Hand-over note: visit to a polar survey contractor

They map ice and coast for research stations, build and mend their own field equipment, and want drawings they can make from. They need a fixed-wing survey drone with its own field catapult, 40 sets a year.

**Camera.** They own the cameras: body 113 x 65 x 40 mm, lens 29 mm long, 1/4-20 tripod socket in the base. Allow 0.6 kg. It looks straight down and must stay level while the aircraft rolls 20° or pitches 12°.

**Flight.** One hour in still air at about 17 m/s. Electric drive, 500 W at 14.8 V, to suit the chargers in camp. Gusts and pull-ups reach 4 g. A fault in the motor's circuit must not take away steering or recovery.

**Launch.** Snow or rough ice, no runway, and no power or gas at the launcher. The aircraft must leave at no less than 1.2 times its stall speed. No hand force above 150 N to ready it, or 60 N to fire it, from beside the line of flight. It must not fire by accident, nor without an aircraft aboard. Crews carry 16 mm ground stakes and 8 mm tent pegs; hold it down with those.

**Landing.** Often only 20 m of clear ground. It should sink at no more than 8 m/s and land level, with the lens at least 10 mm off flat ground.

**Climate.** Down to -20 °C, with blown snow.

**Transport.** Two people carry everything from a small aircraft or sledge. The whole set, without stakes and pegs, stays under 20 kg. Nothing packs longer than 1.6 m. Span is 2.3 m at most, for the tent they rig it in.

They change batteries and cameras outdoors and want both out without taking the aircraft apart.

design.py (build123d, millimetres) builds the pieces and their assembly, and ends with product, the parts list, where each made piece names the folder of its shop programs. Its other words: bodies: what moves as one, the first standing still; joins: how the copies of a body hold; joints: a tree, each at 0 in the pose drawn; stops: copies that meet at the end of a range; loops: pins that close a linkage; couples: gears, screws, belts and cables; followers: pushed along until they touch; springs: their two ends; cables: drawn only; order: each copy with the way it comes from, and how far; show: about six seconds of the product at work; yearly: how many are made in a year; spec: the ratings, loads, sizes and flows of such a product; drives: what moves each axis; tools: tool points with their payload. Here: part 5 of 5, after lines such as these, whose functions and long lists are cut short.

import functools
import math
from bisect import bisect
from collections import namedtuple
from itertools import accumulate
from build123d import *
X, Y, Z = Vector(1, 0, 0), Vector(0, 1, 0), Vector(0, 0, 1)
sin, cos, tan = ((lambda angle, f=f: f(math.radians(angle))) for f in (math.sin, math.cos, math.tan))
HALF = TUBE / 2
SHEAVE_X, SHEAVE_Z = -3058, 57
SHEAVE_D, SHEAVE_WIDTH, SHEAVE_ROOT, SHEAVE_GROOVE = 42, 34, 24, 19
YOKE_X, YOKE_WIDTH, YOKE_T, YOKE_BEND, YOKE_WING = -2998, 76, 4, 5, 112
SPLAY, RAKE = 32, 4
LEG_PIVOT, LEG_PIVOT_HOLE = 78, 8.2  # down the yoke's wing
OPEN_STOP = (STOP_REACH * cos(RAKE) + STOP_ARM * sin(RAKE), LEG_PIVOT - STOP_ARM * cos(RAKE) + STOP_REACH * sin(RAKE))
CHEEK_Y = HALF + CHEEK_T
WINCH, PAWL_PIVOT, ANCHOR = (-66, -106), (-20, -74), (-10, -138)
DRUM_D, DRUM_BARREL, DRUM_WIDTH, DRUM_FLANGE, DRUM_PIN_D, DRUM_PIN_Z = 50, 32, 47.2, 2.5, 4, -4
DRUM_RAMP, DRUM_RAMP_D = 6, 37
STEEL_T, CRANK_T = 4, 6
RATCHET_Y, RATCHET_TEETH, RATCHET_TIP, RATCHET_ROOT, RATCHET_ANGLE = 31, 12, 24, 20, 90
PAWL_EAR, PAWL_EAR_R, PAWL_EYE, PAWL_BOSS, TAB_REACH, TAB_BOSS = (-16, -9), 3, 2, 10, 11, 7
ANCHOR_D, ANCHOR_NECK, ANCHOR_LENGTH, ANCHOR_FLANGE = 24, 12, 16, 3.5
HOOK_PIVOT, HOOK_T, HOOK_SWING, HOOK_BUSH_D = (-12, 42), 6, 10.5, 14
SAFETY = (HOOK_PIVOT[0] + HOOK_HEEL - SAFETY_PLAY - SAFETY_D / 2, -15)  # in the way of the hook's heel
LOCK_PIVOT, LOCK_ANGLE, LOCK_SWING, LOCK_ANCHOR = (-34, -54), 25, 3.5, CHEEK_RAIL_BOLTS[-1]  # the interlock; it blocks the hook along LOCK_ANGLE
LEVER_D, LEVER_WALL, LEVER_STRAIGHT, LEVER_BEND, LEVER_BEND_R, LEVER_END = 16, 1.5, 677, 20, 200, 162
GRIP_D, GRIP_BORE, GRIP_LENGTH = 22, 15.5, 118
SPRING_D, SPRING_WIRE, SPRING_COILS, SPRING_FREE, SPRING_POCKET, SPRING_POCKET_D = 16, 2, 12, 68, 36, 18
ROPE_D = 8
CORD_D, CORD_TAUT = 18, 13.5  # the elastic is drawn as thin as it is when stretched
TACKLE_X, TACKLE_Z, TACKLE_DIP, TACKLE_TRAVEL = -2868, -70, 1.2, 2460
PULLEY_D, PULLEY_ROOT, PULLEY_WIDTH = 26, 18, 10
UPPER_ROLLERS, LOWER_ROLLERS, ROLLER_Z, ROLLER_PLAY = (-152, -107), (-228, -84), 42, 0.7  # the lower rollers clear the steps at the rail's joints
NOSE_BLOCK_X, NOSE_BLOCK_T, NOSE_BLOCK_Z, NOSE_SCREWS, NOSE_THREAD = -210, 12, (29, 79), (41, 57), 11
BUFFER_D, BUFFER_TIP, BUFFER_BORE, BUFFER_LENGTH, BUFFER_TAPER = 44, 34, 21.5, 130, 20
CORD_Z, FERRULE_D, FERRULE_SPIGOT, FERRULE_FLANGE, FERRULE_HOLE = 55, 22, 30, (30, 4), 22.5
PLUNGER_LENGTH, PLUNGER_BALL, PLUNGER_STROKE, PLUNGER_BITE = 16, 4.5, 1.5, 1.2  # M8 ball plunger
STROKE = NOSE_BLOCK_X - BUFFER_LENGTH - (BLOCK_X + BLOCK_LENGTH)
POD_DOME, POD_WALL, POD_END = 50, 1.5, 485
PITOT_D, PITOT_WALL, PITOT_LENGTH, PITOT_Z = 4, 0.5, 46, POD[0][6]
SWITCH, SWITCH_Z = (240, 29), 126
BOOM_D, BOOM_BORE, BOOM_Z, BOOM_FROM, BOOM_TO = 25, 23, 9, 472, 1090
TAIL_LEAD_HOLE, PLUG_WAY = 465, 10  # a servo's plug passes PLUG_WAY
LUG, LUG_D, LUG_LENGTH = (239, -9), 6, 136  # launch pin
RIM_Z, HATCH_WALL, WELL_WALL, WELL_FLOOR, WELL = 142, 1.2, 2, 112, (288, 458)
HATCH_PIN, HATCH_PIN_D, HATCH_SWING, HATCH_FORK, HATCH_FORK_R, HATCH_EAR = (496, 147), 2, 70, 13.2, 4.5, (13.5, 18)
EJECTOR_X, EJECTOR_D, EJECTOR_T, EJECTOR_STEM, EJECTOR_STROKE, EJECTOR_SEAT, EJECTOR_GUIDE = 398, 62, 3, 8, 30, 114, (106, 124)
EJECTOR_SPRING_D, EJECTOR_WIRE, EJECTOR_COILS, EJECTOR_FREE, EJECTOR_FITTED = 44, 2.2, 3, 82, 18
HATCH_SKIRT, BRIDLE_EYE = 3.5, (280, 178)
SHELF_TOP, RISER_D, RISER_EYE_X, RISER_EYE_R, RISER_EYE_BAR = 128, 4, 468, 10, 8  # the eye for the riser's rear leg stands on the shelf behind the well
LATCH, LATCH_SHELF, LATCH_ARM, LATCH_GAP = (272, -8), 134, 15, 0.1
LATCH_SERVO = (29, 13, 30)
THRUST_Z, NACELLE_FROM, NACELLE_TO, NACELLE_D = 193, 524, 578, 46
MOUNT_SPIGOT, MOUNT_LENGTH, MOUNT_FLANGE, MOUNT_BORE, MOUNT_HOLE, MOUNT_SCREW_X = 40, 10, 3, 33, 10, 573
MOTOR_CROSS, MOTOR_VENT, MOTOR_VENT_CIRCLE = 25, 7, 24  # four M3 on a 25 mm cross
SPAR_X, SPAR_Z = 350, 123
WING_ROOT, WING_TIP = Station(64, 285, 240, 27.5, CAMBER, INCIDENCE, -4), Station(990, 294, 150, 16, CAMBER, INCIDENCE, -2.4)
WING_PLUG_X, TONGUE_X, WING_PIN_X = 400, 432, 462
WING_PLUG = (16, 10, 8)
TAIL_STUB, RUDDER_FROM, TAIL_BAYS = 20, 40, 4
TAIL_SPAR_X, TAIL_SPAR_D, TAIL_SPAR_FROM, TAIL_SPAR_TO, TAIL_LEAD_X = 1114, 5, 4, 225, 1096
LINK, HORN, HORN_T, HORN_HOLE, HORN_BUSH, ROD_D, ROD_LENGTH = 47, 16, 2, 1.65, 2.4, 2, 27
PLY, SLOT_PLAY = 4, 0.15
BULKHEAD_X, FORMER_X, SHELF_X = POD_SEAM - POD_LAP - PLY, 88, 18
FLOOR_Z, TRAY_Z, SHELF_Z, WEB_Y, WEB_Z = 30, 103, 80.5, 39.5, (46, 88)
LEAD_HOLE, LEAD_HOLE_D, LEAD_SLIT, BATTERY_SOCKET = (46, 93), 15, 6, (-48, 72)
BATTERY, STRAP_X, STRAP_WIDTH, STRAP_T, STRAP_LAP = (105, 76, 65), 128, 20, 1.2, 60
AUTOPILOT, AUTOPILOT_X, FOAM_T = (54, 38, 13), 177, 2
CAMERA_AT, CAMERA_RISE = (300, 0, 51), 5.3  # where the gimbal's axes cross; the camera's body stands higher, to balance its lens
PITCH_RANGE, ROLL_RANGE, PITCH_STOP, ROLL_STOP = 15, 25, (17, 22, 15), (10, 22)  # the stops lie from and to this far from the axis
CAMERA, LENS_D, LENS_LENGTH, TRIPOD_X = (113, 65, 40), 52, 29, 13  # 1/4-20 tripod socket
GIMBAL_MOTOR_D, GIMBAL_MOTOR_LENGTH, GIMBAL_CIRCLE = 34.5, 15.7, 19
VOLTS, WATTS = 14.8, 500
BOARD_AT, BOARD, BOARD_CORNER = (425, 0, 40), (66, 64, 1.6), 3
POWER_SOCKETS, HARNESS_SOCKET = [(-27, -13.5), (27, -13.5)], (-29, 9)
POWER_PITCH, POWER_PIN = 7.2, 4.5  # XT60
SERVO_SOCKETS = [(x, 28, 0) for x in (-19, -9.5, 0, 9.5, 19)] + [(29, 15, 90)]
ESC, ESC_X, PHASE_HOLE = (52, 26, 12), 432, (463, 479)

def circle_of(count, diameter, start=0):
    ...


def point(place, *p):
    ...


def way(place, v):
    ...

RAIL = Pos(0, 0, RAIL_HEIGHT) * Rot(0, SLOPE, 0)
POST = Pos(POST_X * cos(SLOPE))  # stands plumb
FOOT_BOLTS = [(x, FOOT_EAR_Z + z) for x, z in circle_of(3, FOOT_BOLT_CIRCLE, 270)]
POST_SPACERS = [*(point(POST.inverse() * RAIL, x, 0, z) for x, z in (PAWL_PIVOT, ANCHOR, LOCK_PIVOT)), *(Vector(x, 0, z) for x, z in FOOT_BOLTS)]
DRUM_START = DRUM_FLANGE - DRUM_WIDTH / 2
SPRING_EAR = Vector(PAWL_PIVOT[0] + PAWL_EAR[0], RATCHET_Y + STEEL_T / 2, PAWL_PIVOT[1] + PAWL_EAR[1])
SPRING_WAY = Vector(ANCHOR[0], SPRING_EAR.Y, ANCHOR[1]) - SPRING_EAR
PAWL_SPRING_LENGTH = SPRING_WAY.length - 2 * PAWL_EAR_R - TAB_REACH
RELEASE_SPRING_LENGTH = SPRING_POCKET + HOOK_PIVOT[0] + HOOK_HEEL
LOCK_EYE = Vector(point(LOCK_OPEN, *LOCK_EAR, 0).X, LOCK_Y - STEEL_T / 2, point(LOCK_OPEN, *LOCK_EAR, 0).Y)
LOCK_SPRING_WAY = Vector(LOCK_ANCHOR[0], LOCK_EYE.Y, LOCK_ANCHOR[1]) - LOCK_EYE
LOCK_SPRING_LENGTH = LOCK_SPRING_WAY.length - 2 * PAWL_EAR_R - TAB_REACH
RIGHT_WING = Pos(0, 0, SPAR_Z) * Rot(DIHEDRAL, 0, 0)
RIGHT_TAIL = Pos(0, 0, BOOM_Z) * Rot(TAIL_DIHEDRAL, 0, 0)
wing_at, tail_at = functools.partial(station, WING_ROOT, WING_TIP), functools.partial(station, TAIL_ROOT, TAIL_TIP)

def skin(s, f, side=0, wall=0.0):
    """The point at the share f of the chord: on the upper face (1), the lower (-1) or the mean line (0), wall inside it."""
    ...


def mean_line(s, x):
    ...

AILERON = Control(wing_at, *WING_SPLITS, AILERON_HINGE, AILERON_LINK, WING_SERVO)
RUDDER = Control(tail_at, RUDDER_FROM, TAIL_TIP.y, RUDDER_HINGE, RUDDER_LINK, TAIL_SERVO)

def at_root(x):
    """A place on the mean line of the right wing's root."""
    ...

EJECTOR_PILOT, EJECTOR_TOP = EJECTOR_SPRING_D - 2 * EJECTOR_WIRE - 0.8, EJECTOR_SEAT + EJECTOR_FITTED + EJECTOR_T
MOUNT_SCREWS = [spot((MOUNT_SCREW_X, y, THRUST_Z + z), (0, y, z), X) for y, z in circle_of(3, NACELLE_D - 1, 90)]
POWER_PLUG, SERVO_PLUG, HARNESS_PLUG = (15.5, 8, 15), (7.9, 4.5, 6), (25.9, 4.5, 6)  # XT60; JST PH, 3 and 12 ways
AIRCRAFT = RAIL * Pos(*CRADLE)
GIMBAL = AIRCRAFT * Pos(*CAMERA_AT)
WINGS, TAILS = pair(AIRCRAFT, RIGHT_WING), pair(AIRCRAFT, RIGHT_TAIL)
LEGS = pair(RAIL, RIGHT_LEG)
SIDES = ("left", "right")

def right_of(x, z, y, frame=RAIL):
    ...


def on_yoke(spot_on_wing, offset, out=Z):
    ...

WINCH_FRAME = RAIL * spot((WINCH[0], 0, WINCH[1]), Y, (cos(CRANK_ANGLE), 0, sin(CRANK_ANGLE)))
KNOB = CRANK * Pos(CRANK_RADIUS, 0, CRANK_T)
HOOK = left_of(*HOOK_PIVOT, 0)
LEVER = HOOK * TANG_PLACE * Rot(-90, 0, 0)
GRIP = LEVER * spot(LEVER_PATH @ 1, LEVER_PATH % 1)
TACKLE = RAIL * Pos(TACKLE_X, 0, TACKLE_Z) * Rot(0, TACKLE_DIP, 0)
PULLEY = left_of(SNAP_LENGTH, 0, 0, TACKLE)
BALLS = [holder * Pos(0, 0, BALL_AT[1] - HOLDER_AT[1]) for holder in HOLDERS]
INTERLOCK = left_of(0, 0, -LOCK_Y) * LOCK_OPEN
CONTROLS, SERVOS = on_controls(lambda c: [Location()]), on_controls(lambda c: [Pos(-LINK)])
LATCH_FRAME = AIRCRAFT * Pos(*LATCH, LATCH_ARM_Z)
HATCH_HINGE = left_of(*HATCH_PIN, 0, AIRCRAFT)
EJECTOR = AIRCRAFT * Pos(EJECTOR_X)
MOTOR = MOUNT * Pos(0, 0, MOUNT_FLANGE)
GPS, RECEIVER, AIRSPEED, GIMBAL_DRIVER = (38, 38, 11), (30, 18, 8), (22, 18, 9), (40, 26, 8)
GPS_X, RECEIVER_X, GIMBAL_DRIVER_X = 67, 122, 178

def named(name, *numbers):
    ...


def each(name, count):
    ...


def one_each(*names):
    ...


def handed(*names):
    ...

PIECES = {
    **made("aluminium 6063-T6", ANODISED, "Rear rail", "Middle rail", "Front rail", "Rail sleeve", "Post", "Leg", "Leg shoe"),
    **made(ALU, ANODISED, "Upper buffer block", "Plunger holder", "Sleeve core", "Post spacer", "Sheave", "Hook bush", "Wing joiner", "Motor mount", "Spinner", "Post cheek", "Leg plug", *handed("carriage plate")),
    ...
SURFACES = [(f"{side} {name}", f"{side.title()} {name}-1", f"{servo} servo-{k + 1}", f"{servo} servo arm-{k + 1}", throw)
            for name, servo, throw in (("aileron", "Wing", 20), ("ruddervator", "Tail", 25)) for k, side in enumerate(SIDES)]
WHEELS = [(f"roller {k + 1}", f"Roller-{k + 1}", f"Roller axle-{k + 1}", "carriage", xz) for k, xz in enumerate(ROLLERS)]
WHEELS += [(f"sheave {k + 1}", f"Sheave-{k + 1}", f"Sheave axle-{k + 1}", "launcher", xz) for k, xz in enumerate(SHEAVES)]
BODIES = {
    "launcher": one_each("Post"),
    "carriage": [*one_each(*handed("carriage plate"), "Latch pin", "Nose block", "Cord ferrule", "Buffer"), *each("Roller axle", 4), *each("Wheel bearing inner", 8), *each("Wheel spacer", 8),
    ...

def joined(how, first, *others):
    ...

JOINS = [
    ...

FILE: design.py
    *(j for kind, count in (("Power", 3), ("Servo", 6), ("Harness", 1)) for k in range(1, count + 1) for j in joined("press", f"{kind} socket-{k}", f"{kind} plug-{k}")),  # their sprung contacts hold the plugs
    *joined("glue", "Roll frame", "Idler bearing outer-1", "Idler pin-2"), *joined("glue", "Gimbal yoke", "Idler bearing outer-2"), *joined("glue", "Camera cradle", "Idler pin-1"),
    *(j for k in (1, 2) for j in joined("press", f"Idler pin-{k}", f"Idler bearing inner-{k}")),
    *joined("glue", "Deck", "Wing joiner", "Motor controller", "Hatch pin", *each("Wing socket", 2)),
    *(j for k, (_, flap, *_) in enumerate(SURFACES, 1) for j in joined("glue", flap, f"Horn bush-{k}")),
    *joined("glue", "Tail root", "Boom", "Tail skid", *each("Tail spar", 2), *handed("tail panel")),
    *(j for k, side in enumerate(("Left", "Right"), 1) for j in (
        joined("glue", f"Wing spar-{k}", f"{side} inner wing") + joined("glue", f"{side} middle wing", f"{side} inner wing", f"{side} outer wing")
        + joined("glue", f"{side} inner wing", f"Wing plug-{k}", f"Incidence pin-{k}") + joined("glue", f"{side} middle wing", f"Aileron wire-{k}") + joined("press", f"{side} inner wing", f"Insert-{2 + k}") + joined("glue", f"{side} tail panel", f"Tail spar-{k}", f"Tail wire-{k}"))),
]


def joint(name, kind, on, moves, place, axis=Z, **words):
    return {"name": name, "type": kind, "on": on, "moves": moves, "at": place.position, "axis": way(place, axis), **words}


ROPE_RADIUS = (DRUM_BARREL + ROPE_D) / 2
HAUL = math.radians(ROPE_RADIUS) / 2  # of the snap hook for each degree of the crank: the rope is doubled
FOLD, PIN_OUT, FLIGHT, WIND, THROW = 90 + RAKE, 80, 900, 39 * 360, 300
# The winch stretches the braided elastic; the interlock keeps the hook shut until an aircraft is home on the carriage, unless a hand or ice holds its finger back.
# The buffer stops the carriage short of the yoke; the carriage's range ends where buffer and block first meet
JOINTS = [
    joint("carriage", "slide", "launcher", "carriage", RAIL * Pos(UPPER_ROLLERS[0]), -X, range=[0, STROKE], after={"winch": WIND, "safety pin": PIN_OUT, "release": HOOK_SWING}, holds_by="load"),
    joint("flight", "slide", "carriage", "aircraft", AIRCRAFT * Pos(LUG[0], 0, LUG[1]), -X, range=[0, FLIGHT], comes_out=True),  # the slots guide the first 7 mm, the rest is free flight
    joint("release", "hinge", "launcher", "lever", HOOK, -Z, range=[0, HOOK_SWING], after={"safety pin": PIN_OUT}),
    joint("safety pin", "slide", "launcher", "safety pin", right_of(*SAFETY, 0), range=[0, PIN_OUT], comes_out=True),
    joint("interlock", "hinge", "launcher", "interlock", INTERLOCK * Pos(0, 0, STEEL_T / 2), range=[0, LOCK_SWING]),
    *(joint(f"{side} hold-back", "slide", "carriage", f"{side} ball", ball, -Z, range=[0, PLUNGER_STROKE]) for side, ball in zip(SIDES, BALLS)),
    joint("winch", "hinge", "launcher", "winch", WINCH_FRAME, -Z, holds_by=["Pawl-1", "Ratchet-1"]),
    joint("knob", "hinge", "winch", "knob", KNOB),
    joint("pawl", "hinge", "launcher", "pawl", right_of(*PAWL_PIVOT, RATCHET_Y + STEEL_T / 2), range=[0, 8]),
    joint("tackle", "slide", "launcher", "tackle", TACKLE, X, range=[0, TACKLE_TRAVEL]),  # it has no track, and hangs between the elastic and the rope
    joint("rope sheave", "hinge", "tackle", "rope sheave", PULLEY),
    *(joint(name, "hinge", on, name, right_of(x, z, 0)) for name, _, _, on, (x, z) in WHEELS),
    *(joint(f"{side} leg", "hinge", "launcher", f"{side} leg", pivot, Z * s, range=[0, FOLD], lifted=True, holds_by=[f"Leg shoe-{k}", "Leg yoke-1"])
      for k, (side, s, pivot) in enumerate(zip(SIDES, (1, -1), on_yoke((0, LEG_PIVOT), YOKE_T)), 1)),
    joint("propeller", "hinge", "aircraft", "propeller", MOTOR),
    *(j for (name, *_, throw), hinge, servo in zip(SURFACES, CONTROLS, SERVOS) for j in (
        joint(f"{name} servo", "hinge", "aircraft", f"{name} arm", servo, range=[-throw, throw]),
        joint(name, "hinge", "aircraft", name, hinge),
        joint(f"{name} rod", "hinge", f"{name} arm", f"{name} rod", servo * Pos(0, HORN * (1 if "right" in name else -1))))),
    joint("camera roll", "hinge", "aircraft", "roll frame", GIMBAL, X, range=[-ROLL_RANGE, ROLL_RANGE]),
    joint("camera pitch", "hinge", "roll frame", "camera", GIMBAL, Y, range=[-PITCH_RANGE, PITCH_RANGE]),
    joint("latch", "hinge", "aircraft", "latch", LATCH_FRAME, -Z, range=[0, 90]),
    joint("hatch", "turn-slide", "aircraft", "hatch", AIRCRAFT * Pos(HATCH_PIN[0], 0, HATCH_PIN[1]), Vector(-cos(HATCH_SWING), 0, sin(HATCH_SWING)), about=way(AIRCRAFT, Y),
          range={"turn": [0, HATCH_SWING], "slide": [0, THROW]}, after={"latch": 90, "hatch.turn": HATCH_SWING}, comes_out=True, holds_by="load"),
    joint("ejector", "slide", "aircraft", "ejector", EJECTOR * Pos(0, 0, EJECTOR_SEAT), range=[0, EJECTOR_STROKE], after={"latch": 90, "hatch.turn": HATCH_SWING}, holds_by=["Parachute-1", "Hatch-1"]),
    joint("parachute", "slide", "ejector", "parachute", EJECTOR * Pos(0, 0, EJECTOR_TOP), range=[0, THROW / 2], after={"latch": 90, "hatch.turn": HATCH_SWING, "hatch.slide": THROW}, comes_out=True, holds_by="load"),
]


def put(copies, frame=None, direction=None, travel=0):
    step = {"put": [copies] if isinstance(copies, str) else copies}
    return {**step, "from": way(frame, direction), "travel": travel} if frame else step


def put_by(copy, frame, *moves):
    return {"put": [copy], "path": [way(frame, move) for move in moves]}


def in_place(copies, how):
    return {**put(copies), "in_place": how}


def group(name, *steps):
    return {"group": name, "steps": list(steps)}


def bolted(bolts, nuts, frame, length):
    return [put(bolts, frame, -Y, length), put(nuts, frame, Y, 20)]


def bearing(kind, k):
    return [f"{kind} bearing inner-{k}", f"{kind} bearing outer-{k}"]


def build_wheel(k):
    name, wheel_copy, axle_copy, *_ = WHEELS[k]
    return group(name, put(wheel_copy), put(bearing("Wheel", 2 * k + 1), RAIL, -Y, 20), put(axle_copy, RAIL, Y, 80), put(bearing("Wheel", 2 * k + 2), RAIL, Y, 20),
                 put(f"Wheel spacer-{2 * k + 1}", RAIL, -Y, 10), put(f"Wheel spacer-{2 * k + 2}", RAIL, Y, 10))


def build_control(k, cover):
    """Servo, cover, surface and link of one control."""
    _, flap, servo, arm, _ = SURFACES[k]
    down = Y if k % 2 else -Y
    return [put([servo, arm], CONTROLS[k], down, 40), put(cover, CONTROLS[k], down, 30), put(named("Servo screw", 2 * k + 1, 2 * k + 2), CONTROLS[k], down, 20),
            {"put": [flap], "path": [way(CONTROLS[k], X * 10), way(AIRCRAFT, X * 40)]}, put(f"Horn bush-{k + 1}", CONTROLS[k], Z, 5),
            put(f"{'Aileron' if k < 2 else 'Tail'} wire-{k % 2 + 1}", CONTROLS[k], Z, 380),
            put(f"@link {k + 1}", CONTROLS[k], down, 15), put(named("Clevis pin", 2 * k + 1, 2 * k + 2), CONTROLS[k], Z, 10)]


def build_link(k):
    return group(f"link {k + 1}", put(f"Pushrod-{k + 1}"), put(f"Clevis-{2 * k + 1}", CONTROLS[k], -X, 10), put(f"Clevis-{2 * k + 2}", CONTROLS[k], X, 10))


def build_wing(k):
    side, frame, out, n = SIDES[k].title(), WINGS[k], Y if k else -Y, k + 1
    return group(f"{SIDES[k]} wing", put(f"Wing spar-{n}"), put(f"{side} inner wing-1", frame, out, 950), put(f"Insert-{2 + n}", frame, Z, 20),
                 put([f"Wing plug-{n}", f"Incidence pin-{n}"], frame, -out, 30), put(f"{side} middle wing-1", frame, out, 570), *build_control(k, f"{side} wing cover-1"),
                 put(f"{side} outer wing-1", frame, out, 200), put(f"{side} end plate-1", frame, out, 20), put(named("End plate screw", 2 * n - 1, 2 * n), frame, out, 60))


def build_leg(k):
    leg, n, aft = LEGS[k], k + 1, Y if k else -Y
    return group(f"{SIDES[k]} leg", put(f"Leg-{n}"), put(f"Leg plug-{n}", leg, -Z, 100), put(f"Leg foot-{n}", leg, Z, 40), put(f"Leg shoe-{n}", leg, -X, 40),
                 put(named("Shoe bolt", 2 * n - 1, 2 * n), leg, -aft, 60), put(named("Shoe nut", 2 * n - 1, 2 * n), leg, aft, 20))


def gimbal_motor(k):
    return [f"Gimbal motor stator-{k}", f"Gimbal motor rotor-{k}"]


A = AIRCRAFT
BUILD_AIRCRAFT = [
    *(build_link(k) for k in range(len(SURFACES))),
    group("camera", put("Camera cradle-1"), put(gimbal_motor(1), A, Y, 20), put(each("Gimbal screw", 3), A, -Y, 15)),
    group("roll frame", put("Roll frame-1"), put(gimbal_motor(2), A, X, 20), put(named("Gimbal screw", 7, 8, 9), A, -X, 15),
          put("@camera", A, Z, 80), put(named("Gimbal screw", 4, 5, 6), A, Y, 15), put(bearing("Idler", 1), A, -Y, 15), put("Idler pin-1", A, -Y, 20)),
    group("chassis", put("Gimbal yoke-1"), put(each("Isolator", 4), A, -X, 15), put(each("Isolator screw", 4), A, X, 15),
          put("@roll frame", A, -Z, 80), put(named("Gimbal screw", 10, 11, 12), A, X, 15), put(bearing("Idler", 2), A, -X, 15), put("Idler pin-2", A, -X, 25), put("Main bulkhead-1", A, -X, 15),
          put(named("Isolator screw", 5, 6, 7, 8), A, -X, 15), put(["Battery stop-1", "Power socket-3"], A, -X, 25), put(one_each("Battery floor", "Avionics tray", "Side web"), A, -X, 15), put("Nose former-1", A, -X, 15), put("Nose shelf-1", A, -X, 15),
          put(one_each("Satellite receiver", "Radio receiver", "Damping pad"), A, Z, 40), put("Autopilot-1", A, Z, 30), put(one_each("Airspeed sensor", "Pitot holder"), A, -Z, 20), put("Pitot tube-1", A, -X, 40), put("Gimbal driver-1", A, Y, 20)),
    group("board", put("Power board-1"), put([*each("Power socket", 2), *each("Servo socket", 6), "Harness socket-1"], A, Z, 20)),
    group("nose", put("Front pod-1"), put("Nose cap-1", A, -X, 20), put(one_each("Nose skid", *handed("skid toe")), A, -Z, 30)),
    group("motor", put("Motor mount-1"), put(one_each("Motor stator", "Motor rotor"), A, X, 20), put(each("Motor screw", 4), A, -X, 25)),
    group("deck", put("Deck-1"), put("Wing joiner-1", A, -Z, 50), *(put(f"Wing socket-{k + 1}", WINGS[k], Y if k else -Y, 20) for k in (0, 1)), put("Motor controller-1", A, -Z, 20),
          put(one_each("Latch servo", "Latch arm"), A, Z, 45), put(each("Latch screw", 2), A, Z, 20), put("@motor", A, X, 25),
          *(put(f"Mount screw-{k}", A * place, Z, 15) for k, place in enumerate(MOUNT_SCREWS, 1)), put("Hatch pin-1", A, -Y, 45),
          put("Ejector spring-1", A, Z, 35), put("Ejector-1", A, Z, 70), put("Ejector washer-1", A, -Z, 10), put("Ejector screw-1", A, -Z, 20)),
    group("tail", put("Tail root-1"), *(step for k, side in enumerate(("Left", "Right")) for step in (
        put(f"Tail spar-{k + 1}", TAILS[k], Y if k else -Y, 30), put(f"{side} tail panel-1", TAILS[k], Y if k else -Y, 220), *build_control(k + 2, f"{side} tail cover-1"))),
          put("Tail skid-1", A, -Z, 30), put("Boom-1", A, -X, 80)),
    build_wing(0), build_wing(1),
    group("aircraft", put("Rear pod-1"), put("Insert-1", A, -Y, 15), put("Insert-2", A, Y, 15), put(named("Long insert", 3, 4, 5, 6), A, Z, 30), put_by("Arming switch-1", A, Z * -25, X * -45), put("Switch nut-1", A, Z, 15),
          put_by("Modem-1", A, X * -12, Z * 100), put("Antenna-1", A, X, 20), put("@board", A, Z, 100), put(each("Board screw", 4), A, Z, 100),
          put(one_each(*handed("skid")), A, -Z, 30), put(each("Skid screw", 4), A, -Z, 35),
          put("Launch pin-1", A, -Y, 140), put("Rear skid-1", A, -Z, 30), put("@chassis", A, -X, 200), put(each("Bulkhead screw", 4), A, -X, 20), put("Battery-1", A, -Y, 100),
          in_place("Battery strap-1", "tied"), put("Power plug-3", A, -X, 20), put("@nose", A, -X, 240), put("Nose screw-1", A, -Y, 15), put("Nose screw-2", A, Y, 15), put("@tail", A, X, 100),
          put([*each("Power plug", 2), *each("Servo plug", 6), "Harness plug-1"], A, Z, 100), put("@deck", A, Z, 90), put(each("Deck screw", 4), A, Z, 50), put("Parachute-1", A, Z, 50),
          {**put_by("Hatch-1", A, Vector(-cos(HATCH_SWING), 0, sin(HATCH_SWING)) * 40), "turn": {"at": HATCH_HINGE.position, "axis": way(A, Y), "angle": HATCH_SWING}},
          put("Camera-1", A, -Z, 110), put("Tripod screw-1", A, -Y, 50), put("Access plug-1", A, -Y, 10),
          *(step for k in (0, 1) for step in (put(f"@{SIDES[k]} wing", WINGS[k], Y if k else -Y, 200), put(f"Wing screw-{k + 1}", WINGS[k], Z, 20))),
          put("Propeller-1", A, X, 30), put("Spinner-1", A, X, 20)),
]
BUILD_LAUNCHER = [
    *(build_wheel(k) for k in range(len(WHEELS))), build_leg(0), build_leg(1),
    group("carriage", put("Right carriage plate-1"), put("@roller 1", RAIL, -Y, 20), put("@roller 2", RAIL, -Y, 20), put("@roller 3", RAIL, -Y, 20), put("@roller 4", RAIL, -Y, 20),
          put("Latch pin-1", RAIL, -Y, 20), group("cord block", put("Nose block-1"), put("Cord ferrule-1", RAIL, X, 50), put("Buffer-1", RAIL, -X, 35)), put("@cord block", RAIL, -Y, 20),
          put(named("Carriage screw", *range(2, 15, 2)), RAIL, Y, 20), put("Left carriage plate-1", RAIL, -Y, 20), put(named("Carriage screw", *range(1, 14, 2)), RAIL, -Y, 20), put(each("Arm pad", 2), RAIL, Z, 20),
          *(step for k, out in ((1, -Y), (2, Y)) for step in (put(f"Plunger holder-{k}", RAIL, out, 10), put(named("Holder screw", k, k + 2), RAIL, out, 20)))),
    group("lever", put("Release hook-1"), put("Release lever-1", LEVER, X, 70), *bolted(each("Lever bolt", 2), each("Lever nut", 2), LEVER, 35), put("Grip-1", GRIP, Z, 125),
          put("Hook bush-1", RAIL, -Y, 15), put("Hook bush-2", RAIL, Y, 15)),
    group("crank", put("Crank-1"), put(one_each("Knob spindle", "Crank knob"), RAIL, -Y, 15)),
    *(group(f"{side} cheek", put(f"Post cheek-{k}"), put(f"Winch bush-{k}", RAIL, Y if k == 1 else -Y, 15)) for k, side in enumerate(SIDES, 1)),
    group("yoke", put("Leg yoke-1"), *(step for k, place in enumerate(on_yoke(OPEN_STOP, 0), 1) for step in (put(f"Open stop-{k}", place, Z, 20), put(f"Stop nut-{k}", place, -Z, 12)))),
    *(group(f"bracket {k}", put(f"Pulley bracket-{k}"), put(f"@sheave {k}", RAIL, Z if k == 1 else -Z, 50),
            *(put(f"Sheave {part}-{2 * k - 1 + n}", RAIL, out, 20) for n, out in enumerate((-Y, Y)) for part in ("washer", "screw"))) for k in (1, 2)),
    *(group(f"sleeve {k}", put(f"Rail sleeve-{k}"), put(named("Sleeve core", 2 * k - 1, 2 * k), RAIL, Y, 50)) for k in (1, 2)),
    group("post", put("Post-1"), put(each("Post spacer", len(POST_SPACERS)), POST, Y, 55), put(each("Rivet nut", 2), POST, X, 15), put("Cleat-1", POST, X, 10), put(each("Cleat screw", 2), POST, X, 30)),
    group("foot", put("Peg socket-1"), put(each("Long insert", 2), POST, -Z, 15), put("Foot plate-1", POST, -Z, 80), put(each("Socket screw", 2), POST, -Z, 20)),
    put("@foot"), put("@post", POST, Z, 80), *bolted(each("Foot bolt", 3), each("Foot nut", 3), POST, 75),
    put("Rear rail-1", RAIL, Z, 30), put("Rear plug-1", RAIL, X, 50), put("@carriage", RAIL, -X, 960), put("Release spring-1", RAIL, X, 45), put("@lever", RAIL, Z, 90),
    put("@left cheek", RAIL, -Y, 5), put("@right cheek", RAIL, Y, 5), put("Rope anchor-1", RAIL, -Y, 20),
    put("Winch drum-1", RAIL, -X, 70), put("Winch shaft-1", RAIL, -Y, 80), put("Drum pin-1", WINCH_FRAME, X, 45),
    put([*each("Cheek bolt", 4), *each("Interlock bolt", 2), "Pawl bolt-1", "Anchor bolt-1"], RAIL, -Y, 100), put(each("Cheek nut", 4), RAIL, Y, 25), put(one_each("Pawl bush", "Interlock bush"), RAIL, Y, 25),
    put("Ratchet-1", RAIL, Y, 20), put("Pawl-1", RAIL, Y, 25), put("Interlock lever-1", RAIL, Y, 80), put([*each("Pawl washer", 3), "Interlock washer-1"], RAIL, Y, 25),
    put(each("Spring tab", 2), RAIL, Y, 25), put(named("Cheek nut", 5, 6, 7, 8), RAIL, Y, 25), put(one_each("Pawl spring", "Interlock spring"), RAIL, Y, 25), put("@crank", RAIL, -Y, 20),
    *(put(f"Winch {part}-{k}", RAIL, out, 20) for k, out in ((1, -Y), (2, Y)) for part in ("washer", "screw")),
    *(step for k, section in ((1, "Middle rail-1"), (2, "Front rail-1")) for step in (
        put(f"@sleeve {k}", RAIL, -X, 130), put(section, RAIL, -X, 130), put(named("Rail screw", 4 * k - 3, 4 * k - 1), RAIL, -Y, 25), put(named("Rail screw", 4 * k - 2, 4 * k), RAIL, Y, 25))),
    put("Front plug-1", RAIL, -X, 90), put("@yoke", RAIL, Z, 120), put("Leg tie-1", RAIL, -Z, 60),
    *(step for k, place in enumerate(on_yoke((0, LEG_PIVOT), 0), 1) for step in (
        put(f"Folded stop-{k}", place, Z, 25), put(f"Stop nut-{k + 2}", place, -Z, 15), put(f"@{SIDES[k - 1]} leg", place, Z, 20), put(f"Leg disc spring-{k}", place, -Z, 10), put(f"Leg pivot screw-{k}", place, -Z, 35))),
    put("@bracket 1", RAIL, Z, 60), put("@bracket 2", RAIL, -Z, 60), put("Upper buffer block-1", RAIL, Z, 60), put(each("Head washer", 2), RAIL, -Z, 55),
    put(each("Head bolt", 2), RAIL, -Z, 130), put("Safety pin-1", RAIL, Y, PIN_OUT),
    put(one_each("Snap hook", "Rope sheave"), RAIL, -Z, 30), in_place("Cord eye-1", "tied"),
]


def cable(d, finish, frame, on, *points, aside=0.0):
    """A cable through points (x, y, z) of the frame, or aside of them; a name changes the body, and a point may give its direction after a z."""
    spots = []
    for p in points:
        if isinstance(p, str):
            on = p
        else:
            spots.append((on, Vector(*tuple(p)[:3]), p[3] if isinstance(p, tuple) and len(p) > 3 else None))
    through_points, across = [], X + Y
    for k, (name, p, heading) in enumerate(spots):
        if heading is None:
            heading = sum(((b - a).normalized() / (b - a).length ** -0.5 for a, b in ((spots[max(k - 1, 0)][1], p), (p, spots[min(k + 1, len(spots) - 1)][1])) if (b - a).length), Vector())
        heading = Vector(heading).normalized()
        across = (across - heading * across.dot(heading)).normalized() if aside else across
        through_points.append([name, point(frame, *(p + across * aside)), way(frame, heading)])
    return {"d": d, "finish": finish, "through": through_points}


def lead(d, finish, *points):
    return cable(d, finish, AIRCRAFT, "aircraft", *points)


def servo_lead(*points):
    """Ground, supply and pulse, side by side."""
    return [cable(SERVO_CORE, f"{colour} rubber", AIRCRAFT, "aircraft", *points, aside=k * SERVO_CORE) for k, colour in enumerate(("brown", "red", "orange"), -1)]


def on_drum(angle, y, r=ROPE_RADIUS):
    return WINCH[0] + r * cos(angle), y, WINCH[1] + r * sin(angle), Vector(-sin(angle), 0.05, cos(angle))


def on_wraps(quarter_turns):
    return on_drum(270 + 90 * quarter_turns, DRUM_START + DRUM_RAMP - 0.6 + ROPE_D / 4 * quarter_turns, ROPE_RADIUS + 0.5)


def on_pulley(angle):
    r = (PULLEY_ROOT + ROPE_D) / 2
    return (*point(RAIL.inverse() * PULLEY, r * cos(angle), r * sin(angle), 0), Vector(sin(angle), 0, -cos(angle)))


def on_plug(spot_on_board, plug, dy=0):
    return BOARD_AT[0] + spot_on_board[0], spot_on_board[1] + dy, BOARD_AT[2] + BOARD[2] + 1.5 * plug[2]


def in_panel(frame, side, *points):
    return [(q.X, side * q.Y, q.Z) for q in (point(frame, *p) for p in points)]


def servo_end(control):
    return [tuple(point(control.frame, (control.x0 + control.x1) / 2, 0, control.back - gap)) for gap in (9, 0)]


def round_eye(angle):
    r = (RISER_EYE_BAR + RISER_D) / 2
    return RISER_EYE_X + r * cos(angle), 0, SHELF_TOP + RISER_EYE_R + r * sin(angle), Vector(sin(angle), 0, -cos(angle))


CORD_R = (SHEAVE_ROOT + CORD_TAUT) / 2
CORD_START, CORD_END = Vector(NOSE_BLOCK_X - FERRULE_SPIGOT, 0, CORD_Z), point(RAIL.inverse() * TACKLE, -52, 0, 0)
ROPE_Y = -CHEEK_Y - ANCHOR_LENGTH / 2
BLACK_LEAD, RED_LEAD, SERVO_CORE = "black rubber", "red rubber", 1.1
MAIN_LEADS = [(colour, s, BATTERY_SOCKET[1] - s * POWER_PITCH / 2) for colour, s in ((BLACK_LEAD, 1), (RED_LEAD, -1))]

# Supply rails
#   14.8 V: battery with its own protection > XT60 in the bulkhead > XT60 > shunts on the power board > bus. Each branch of the bus has its own fuse, so that a motor fault leaves controls and parachute alive.
#   14.8 V, 34 A and 44 A on a full pack: 60 A fuse > XT60 > 60 A motor controller > three phase leads > motor
#   14.8 V, 1.5 A: 2 A fuse > harness plug > two cores > gimbal driver > roll and pitch motors, with their encoders
#   6 V, 5 A and 6.3 A peak: 5 A fuse > step-down converter > a resettable fuse each > four servos, 5.2 A all stalled (ailerons through the wing plugs, ruddervators through the boom)
#   5 V, 5 A: 2 A fuse > step-down converter > harness > autopilot > satellite receiver, airspeed sensor, radio receiver, modem; and > a resettable fuse > latch servo
# The leads of the deck (motor controller, wings, latch) hang in loops, so that it lifts 80 mm and a hand reaches their plugs.
# The leads of the autopilot, its sensors, the camera and the gimbal motors have several cores and a plug, and are drawn as one sheath
# The harness takes the autopilot's six pulse outputs to the board, and the battery's voltage and current back. The autopilot triggers the camera.
# Stop: until the arming switch is pressed the autopilot gives no throttle; a stop by radio cuts it, brakes the propeller and opens the latch.
CABLES = [
    cable(CORD_TAUT, BLACK_LEAD, RAIL, "carriage", (*CORD_START, -X), (NOSE_BLOCK_X - BUFFER_LENGTH, 0, CORD_Z, -X), "launcher", (SHEAVE_X, 0, SHEAVE_Z + CORD_R, -X), (SHEAVE_X - CORD_R, 0, SHEAVE_Z, -Z),
          (SHEAVE_X - CORD_R, 0, -SHEAVE_Z, -Z), (SHEAVE_X, 0, -SHEAVE_Z - CORD_R, X), "tackle", (*CORD_END, X)),
    cable(ROPE_D, BLACK_LEAD, RAIL, "launcher", (ANCHOR[0] - ANCHOR_NECK / 2, ROPE_Y, ANCHOR[1]), (ANCHOR[0] - 90, ROPE_Y, ANCHOR[1] + 2, -X), "tackle", *map(on_pulley, (270, 180, 90)),
          "launcher", on_wraps(0), "winch", *map(on_wraps, range(1, 14)), "launcher", on_wraps(14), (-121, 4, -96), (-175, -10, -137), (-204, -20, -194), (-196, -25, -250), (-162, -30, -344)),
    cable(5, "red fabric", RAIL, "safety pin", (SAFETY[0], CHEEK_Y + 12, SAFETY[1] - 6, -Z), "launcher", (-4, 85, -55), (-15, 125, -95), (-26, 115, -135)),
    cable(11, "orange fabric", RAIL, "launcher", (-26, 115, -135), (-20, 100, -205)),
    cable(5, "red fabric", RAIL, "launcher", (-20, 100, -205), (-5, 85, -242), (8, 55, -254), point(RAIL.inverse() * POST, FOOT_BOLTS[0][0], 39, FOOT_BOLTS[0][1])),
    cable(2, BLACK_LEAD, Location(), "launcher", point(POST, HALF + 1, 0, 235), (130, 110, 130), (330, 150, 4), (240, 50, 2), (495, 5, 2), (712, 60, 4), "lever", point(GRIP, 0, 0, -GRIP_LENGTH) - Z * LEVER_D / 2),  # fires it from a distance
    *(lead(3.5, colour, (150, -BATTERY[1] / 2, z, -Y), (168, -52, z), (BULKHEAD_X - POWER_PLUG[2] / 2, BATTERY_SOCKET[0], z, X)) for colour, _, z in MAIN_LEADS),
    *(lead(3.5, colour, (BULKHEAD_X + POWER_PLUG[2], BATTERY_SOCKET[0], z, X), (246, -53, z + 8), (285, -48, 96 - 2 * s), (326, -43, 99 - 2 * s), (365, -42, 97 - 2 * s), (392, -30 + 4 * s, z + 14),
           (*on_plug(POWER_SOCKETS[0], POWER_PLUG, s * POWER_PITCH / 2), -Z)) for colour, s, z in MAIN_LEADS),
    *(lead(3.5, colour, (*on_plug(POWER_SOCKETS[1], POWER_PLUG, dy), Z), (448, dy - 24, 80), (432, dy - 38, 68), (413, dy - 36, 66), (406, dy - 33, 84), (416 + dy, -30, 101), (418 + dy, -ESC[1] / 2, 104, Y))
      for colour, dy in ((RED_LEAD, -3.6), (BLACK_LEAD, 3.6))),
    *(lead(3, colour, (ESC_X + ESC[0] / 2, dy, 104, X), (470, dy, 111), (488, dy, 119), (512, dy, 128), (548, dy, 176), (566, y, THRUST_Z + z, X), (NACELLE_TO + MOUNT_FLANGE, y, THRUST_Z + z, X))
      for colour, dy, (y, z) in zip((RED_LEAD, "yellow rubber", BLACK_LEAD), (-4, 0, 4), (circle_of(4, MOTOR_VENT_CIRCLE, 45)[k] for k in (2, 0, 3)))),
    *servo_lead((*on_plug(SERVO_SOCKETS[5], SERVO_PLUG), Z), (446, 8, 72), (418, 6, 70), (412, 18, 86), (436, 26, 88), (446, 26, 100), (440, ESC[1] / 2, 104, -Y)),
    lead(4, "grey rubber", (190, AUTOPILOT[1] / 2, 113, Y), (194, 36, 106), (204, 45, 96), (220, 46, 96, X), (260, 48, 100), (326, 42, 103), (365, 40, 100), (388, 28, 80), (*on_plug(HARNESS_SOCKET, HARNESS_PLUG), -Z)),
    *(core for k, s, loop in ((0, -1, [(409, 20, 62), (418, -6, 58), (432, -36, 52), (404, -48, 56)]), (1, 1, [(420, 36, 62), (444, 40, 60), (446, 37, 76), (418, 44, 72)])) for core in servo_lead(
        (*on_plug(SERVO_SOCKETS[k], SERVO_PLUG), Z), *loop, (WING_PLUG_X, s * 50, 86), (WING_PLUG_X, s * 52, 104, Z), (WING_PLUG_X, s * 52, 114, Z), *in_panel(RIGHT_WING * at_root(WING_PLUG_X), s, (0, -WING_PLUG[1], 0)))),
    *(core for s in (-1, 1) for core in servo_lead(
        *in_panel(RIGHT_WING, s, mean_line(WING_ROOT, WING_PLUG_X) + Y * WING_PLUG[1], mean_line(WING_ROOT, WING_PLUG_X) + Y * 18, *(skin(wing_at(y), 0.5) for y in (120, 270, 410, 432)), *servo_end(AILERON)))),
    *(core for k, s in ((2, -1), (3, 1)) for core in servo_lead(
        (*on_plug(SERVO_SOCKETS[k], SERVO_PLUG), Z), (445, 16, 62), (462, 3 * s, 54), (TAIL_LEAD_HOLE - 1, 2 * s, 24, -Z), (BOOM_FROM + 4, 3 * s, BOOM_Z, X), (BOOM_TO - 12, 3 * s, BOOM_Z, X),
        *in_panel(RIGHT_TAIL, s, (TAIL_LEAD_X - 4, 9, 0), (TAIL_LEAD_X - 8, TAIL_STUB, 0), servo_end(RUDDER)[1]))),
    *servo_lead((*on_plug(SERVO_SOCKETS[4], SERVO_PLUG), Z), (440, 30, 70), (416, 32, 66), (398, 26, 84), (380, 24, 103), (300, 17, 106), (285, 13, 108), (LATCH[0] + LATCH_SERVO[1] / 2, 8, 115, -X)),
    lead(2, BLACK_LEAD, (GPS_X + 8, 12, SHELF_Z + PLY + GPS[2], Z), (86, 14, 109), (110, 14, 112), (AUTOPILOT_X - AUTOPILOT[0] / 2, 14, 114)),
    lead(2, BLACK_LEAD, (GPS_X, -AIRSPEED[1] / 2, PITOT_Z, -Y), (69, -29, 84), (78, -24, 106), (98, -15, 112), (AUTOPILOT_X - AUTOPILOT[0] / 2, -14, 114)),
    lead(2, BLACK_LEAD, (RECEIVER_X + RECEIVER[0] / 2, 0, 112), (AUTOPILOT_X - AUTOPILOT[0] / 2, 0, 112)),
    *(lead(1.2, colour, (186 + dx, 47, sum(WEB_Z) / 2 - GIMBAL_DRIVER[1] / 2, -Z), (196, 52 + dx, 50), (203, 53, 74), (206, 51 + dx / 2, 92), (220, 50 + dx / 2, 93, X), (260, 52, 94 + dx), (326, 44, 96 + dx, X), (355, 44, 95 + dx),
           (380, 40, 88 + dx), (392, 28, 75 + dx), (*on_plug(HARNESS_SOCKET, HARNESS_PLUG, dx - 3), -Z)) for colour, dx in ((BLACK_LEAD, 0), (RED_LEAD, 2))),
    lead(5.5, "clear", (PITOT_LENGTH - 0.5, 0, PITOT_Z, X), (GPS_X - AIRSPEED[0] / 2, 0, PITOT_Z, X)),
    lead(3, BLACK_LEAD, (165, AUTOPILOT[1] / 2, 113, Y), (166, 38, 104), (170, 47, 90), (170, 47, sum(WEB_Z) / 2 + GIMBAL_DRIVER[1] / 2, -Z)),
    lead(2, BLACK_LEAD, (198, AUTOPILOT[1] / 2, 116, Y), (200, 34, 109), (205, 42, 96), (218, 42, 95, X), (232, 34, 98), (*SWITCH, SWITCH_Z - 19, Z)),
    lead(2, BLACK_LEAD, (184, -AUTOPILOT[1] / 2, 113, -Y), (192, -36, 105), (203, -42, 96), (220, -42, 96, X), (260, -43, 102), (326, -38, 105), (365, -36, 104), (420, -20, 90), (460, -8, 80), (POD_END - POD_WALL - 11, -6, 80, X)),
    lead(2, BLACK_LEAD, (196, -AUTOPILOT[1] / 2, 113, -Y), (198, -36, 106), (205, -43, 92), (220, -42, 91, X), (236, -34, 104), (262, -30, 116), (276, -28, 104),
         "camera", (272, -18, 88), (268, -16, CAMERA_AT[2] + CAMERA_RISE + CAMERA[2] / 2, -Z)),
    lead(2, "grey rubber", (186, 47, sum(WEB_Z) / 2 + GIMBAL_DRIVER[1] / 2, Z), (200, 48, 89), (220, 48, 90, X), (250, 24, 100), (350, 20, 101), (374, 18, 86), (379, 13, CAMERA_AT[2] + 12)),
    lead(2, "grey rubber", (192, 47, sum(WEB_Z) / 2 + GIMBAL_DRIVER[1] / 2, Z), (202, 45, 88), (220, 45, 89, X), (250, 26, 99), "roll frame", (280, 42, 92), (296, 48, 84), (CAMERA_AT[0], 48, CAMERA_AT[2] + GIMBAL_MOTOR_D / 2, -Z)),
    # The riser forks into two legs of 300 mm, one round the joiner and one through the deck's eye, so that the aircraft hangs level and lands on its skids.
    lead(RISER_D, "white fabric", (SPAR_X - 8, 0, 133), (SPAR_X - 10.5, 0, 122), (SPAR_X, 0, 112.5), (SPAR_X + 10.5, 0, 122), (SPAR_X + 8, 0, 132), "parachute", (SPAR_X, 0, SPAR_Z + 14, Z)),  # the riser; its 3 m and the lines lie folded in the pack
    lead(RISER_D, "white fabric", *map(round_eye, (135, 45, -30, -90)), "parachute", (WELL[1] - 8, 0, SHELF_TOP + RISER_EYE_R - (RISER_EYE_BAR + RISER_D) / 2, -X)),  # its rear leg
    lead(2, "white fabric", "parachute", (WELL[0] + 6, 0, 160, -X), "hatch", (BRIDLE_EYE[0] + 4, -6, 168), (BRIDLE_EYE[0], -2, BRIDLE_EYE[1], Y)),  # the pilot chute's bridle
]


def drive(name, by, rated, peak, speed):
    return {"joint": name, "by": by, "rated": rated, "peak": peak, "speed": speed, "brake": False}


def surfaces(aileron, rudder):
    return {f"{name} servo": angle for (name, *_), angle in zip(SURFACES, (aileron, aileron, rudder, -rudder))}


product = {
    "name": "Fixed-wing survey drone on its catapult",
    "yearly": 40,
    "pieces": PIECES,
    "bodies": BODIES,
    "joins": JOINS,
    "joints": JOINTS,
    "stops": [
        {"joint": "carriage", "at": 0, "between": ["Latch pin-1", "Post cheek-1"]}, {"joint": "carriage", "at": STROKE, "between": ["Buffer-1", "Upper buffer block-1"]},
        {"joint": "flight", "at": 0, "between": ["Launch pin-1", "Left carriage plate-1"]}, {"joint": "safety pin", "at": 0, "between": ["Safety pin-1", "Post cheek-2"]},
        {"joint": "release", "at": 0, "between": ["Release hook-1", "Rear rail-1"]}, {"joint": "release", "at": HOOK_SWING, "between": ["Release hook-1", "Rear plug-1"]},
        {"joint": "interlock", "at": LOCK_SWING, "between": ["Interlock lever-1", "Release hook-1"]},
        *({"joint": "ejector", "at": at, "between": [copy, "Deck-1"]} for at, copy in ((0, "Ejector-1"), (EJECTOR_STROKE, "Ejector washer-1"))),
        *({"joint": "camera pitch", "at": s * PITCH_RANGE, "between": ["Camera cradle-1", "Roll frame-1"]} for s in (-1, 1)),
        *({"joint": "camera roll", "at": s * ROLL_RANGE, "between": ["Roll frame-1", "Gimbal yoke-1"]} for s in (-1, 1)),
        *({"joint": f"{side} leg", "at": at, "between": [f"Leg shoe-{k}", f"{stop} stop-{k}"]} for k, side in enumerate(SIDES, 1) for at, stop in ((0, "Open"), (FOLD, "Folded"))),
    ],
    "loops": [{"between": [f"{name} rod", name], "at": point(hinge, 0, HORN * (1 if "right" in name else -1), 0), "axis": way(hinge, Z)} for (name, *_), hinge in zip(SURFACES, CONTROLS)],
    "couples": [
        {"follows": "tackle", "drive": "winch", "ratio": HAUL, "between": ["Snap hook-1", "Winch drum-1"], "cable": True},
        *({"follows": name, "drive": "carriage", "between": [wheel_copy, "Rear rail-1"], "friction": True} for name, wheel_copy, *_ in WHEELS[:4:2]),
    ],
    "followers": [{"joint": "pawl", "between": ["Pawl-1", "Ratchet-1"], "toward": -1}, {"joint": "interlock", "between": ["Interlock lever-1", "Rear pod-1", "Release hook-1"], "toward": 1},
                  *({"joint": f"{side} hold-back", "between": [f"Plunger ball-{k}", "Launch pin-1"], "toward": -1} for k, side in enumerate(SIDES, 1))],
    "springs": [
        {"copy": "Release spring-1", "from": ["launcher", point(RAIL, -SPRING_POCKET, 0, 0)], "to": ["lever", point(RAIL, RELEASE_SPRING_LENGTH - SPRING_POCKET, 0, 0)]},
        {"copy": "Pawl spring-1", "from": ["pawl", point(RAIL, *(SPRING_EAR + SPRING_WAY.normalized() * PAWL_EAR_R))],
         "to": ["launcher", point(RAIL, *(SPRING_EAR + SPRING_WAY.normalized() * (PAWL_EAR_R + PAWL_SPRING_LENGTH)))]},
        {"copy": "Interlock spring-1", "from": ["interlock", point(RAIL, *(LOCK_EYE + LOCK_SPRING_WAY.normalized() * PAWL_EAR_R))],
         "to": ["launcher", point(RAIL, *(LOCK_EYE + LOCK_SPRING_WAY.normalized() * (PAWL_EAR_R + LOCK_SPRING_LENGTH)))]},
        {"copy": "Ejector spring-1", "from": ["aircraft", point(EJECTOR, 0, 0, EJECTOR_SEAT)], "to": ["ejector", point(EJECTOR, 0, 0, EJECTOR_SEAT + EJECTOR_FITTED)]},
    ],
    "cables": CABLES,
    "drives": [
        drive("propeller", one_each("Motor stator", "Motor rotor"), 0.35, 0.45, 54000),
        *(drive(f"{name} servo", [servo, arm], *((0.3, 0.7) if "aileron" in name else (0.2, 0.38)), 400) for name, _, servo, arm, _ in SURFACES),
        drive("camera roll", gimbal_motor(2), 0.08, 0.12, 100), drive("camera pitch", gimbal_motor(1), 0.08, 0.12, 100),
        drive("latch", one_each("Latch servo", "Latch arm"), 0.2, 0.35, 450),
    ],
    "tools": [{"on": "Camera cradle-1", "at": GIMBAL.position, "payload_kg": 0.6}],
    "order": [*BUILD_AIRCRAFT, *BUILD_LAUNCHER, put_by("@aircraft", RAIL, X * -30, Z * 200),
              *(put([f"Ball plunger-{k}", f"Plunger ball-{k}"], RAIL, -Z, 25) for k in (1, 2))],  # the hold-backs are set against the launch pin
    "show": [
        {"move": {"winch": WIND}, "seconds": 1.2, "steady": True},
        {"move": {"safety pin": PIN_OUT, **surfaces(20, 25)}, "seconds": 0.6},
        {"move": {"release": HOOK_SWING, **surfaces(0, 0)}, "seconds": 0.4},
        {"move": {"carriage": STROKE}, "seconds": 0.9},
        {"move": {"flight": FLIGHT / 2, "propeller": 1080, "camera roll": ROLL_RANGE, **surfaces(-20, -25)}, "seconds": 0.8},
        {"move": {"flight": FLIGHT, "propeller": 2160, "camera roll": 0, "camera pitch": PITCH_RANGE, **surfaces(0, 0)}, "seconds": 0.8},
        {"move": {"latch": 90, "camera pitch": 0}, "seconds": 0.4},
        {"move": {"hatch.turn": HATCH_SWING, "ejector": EJECTOR_STROKE}, "seconds": 0.4},
        {"move": {"hatch.slide": THROW, "parachute": THROW / 2}, "seconds": 0.6},
    ],
    "spec": {
        "grams": 17100,  # an estimate: 5.8 kg of aircraft on a launcher of about 11.3 kg
        "volts": VOLTS, "watts": WATTS,
        "loads": [{"on": "Latch pin-1", "newtons": 1190, "way": way(RAIL, -X)}, {"on": "Upper buffer block-1", "newtons": 8200, "way": way(RAIL, -X)}, {"joint": "winch", "newtons": 130}],
    },
}
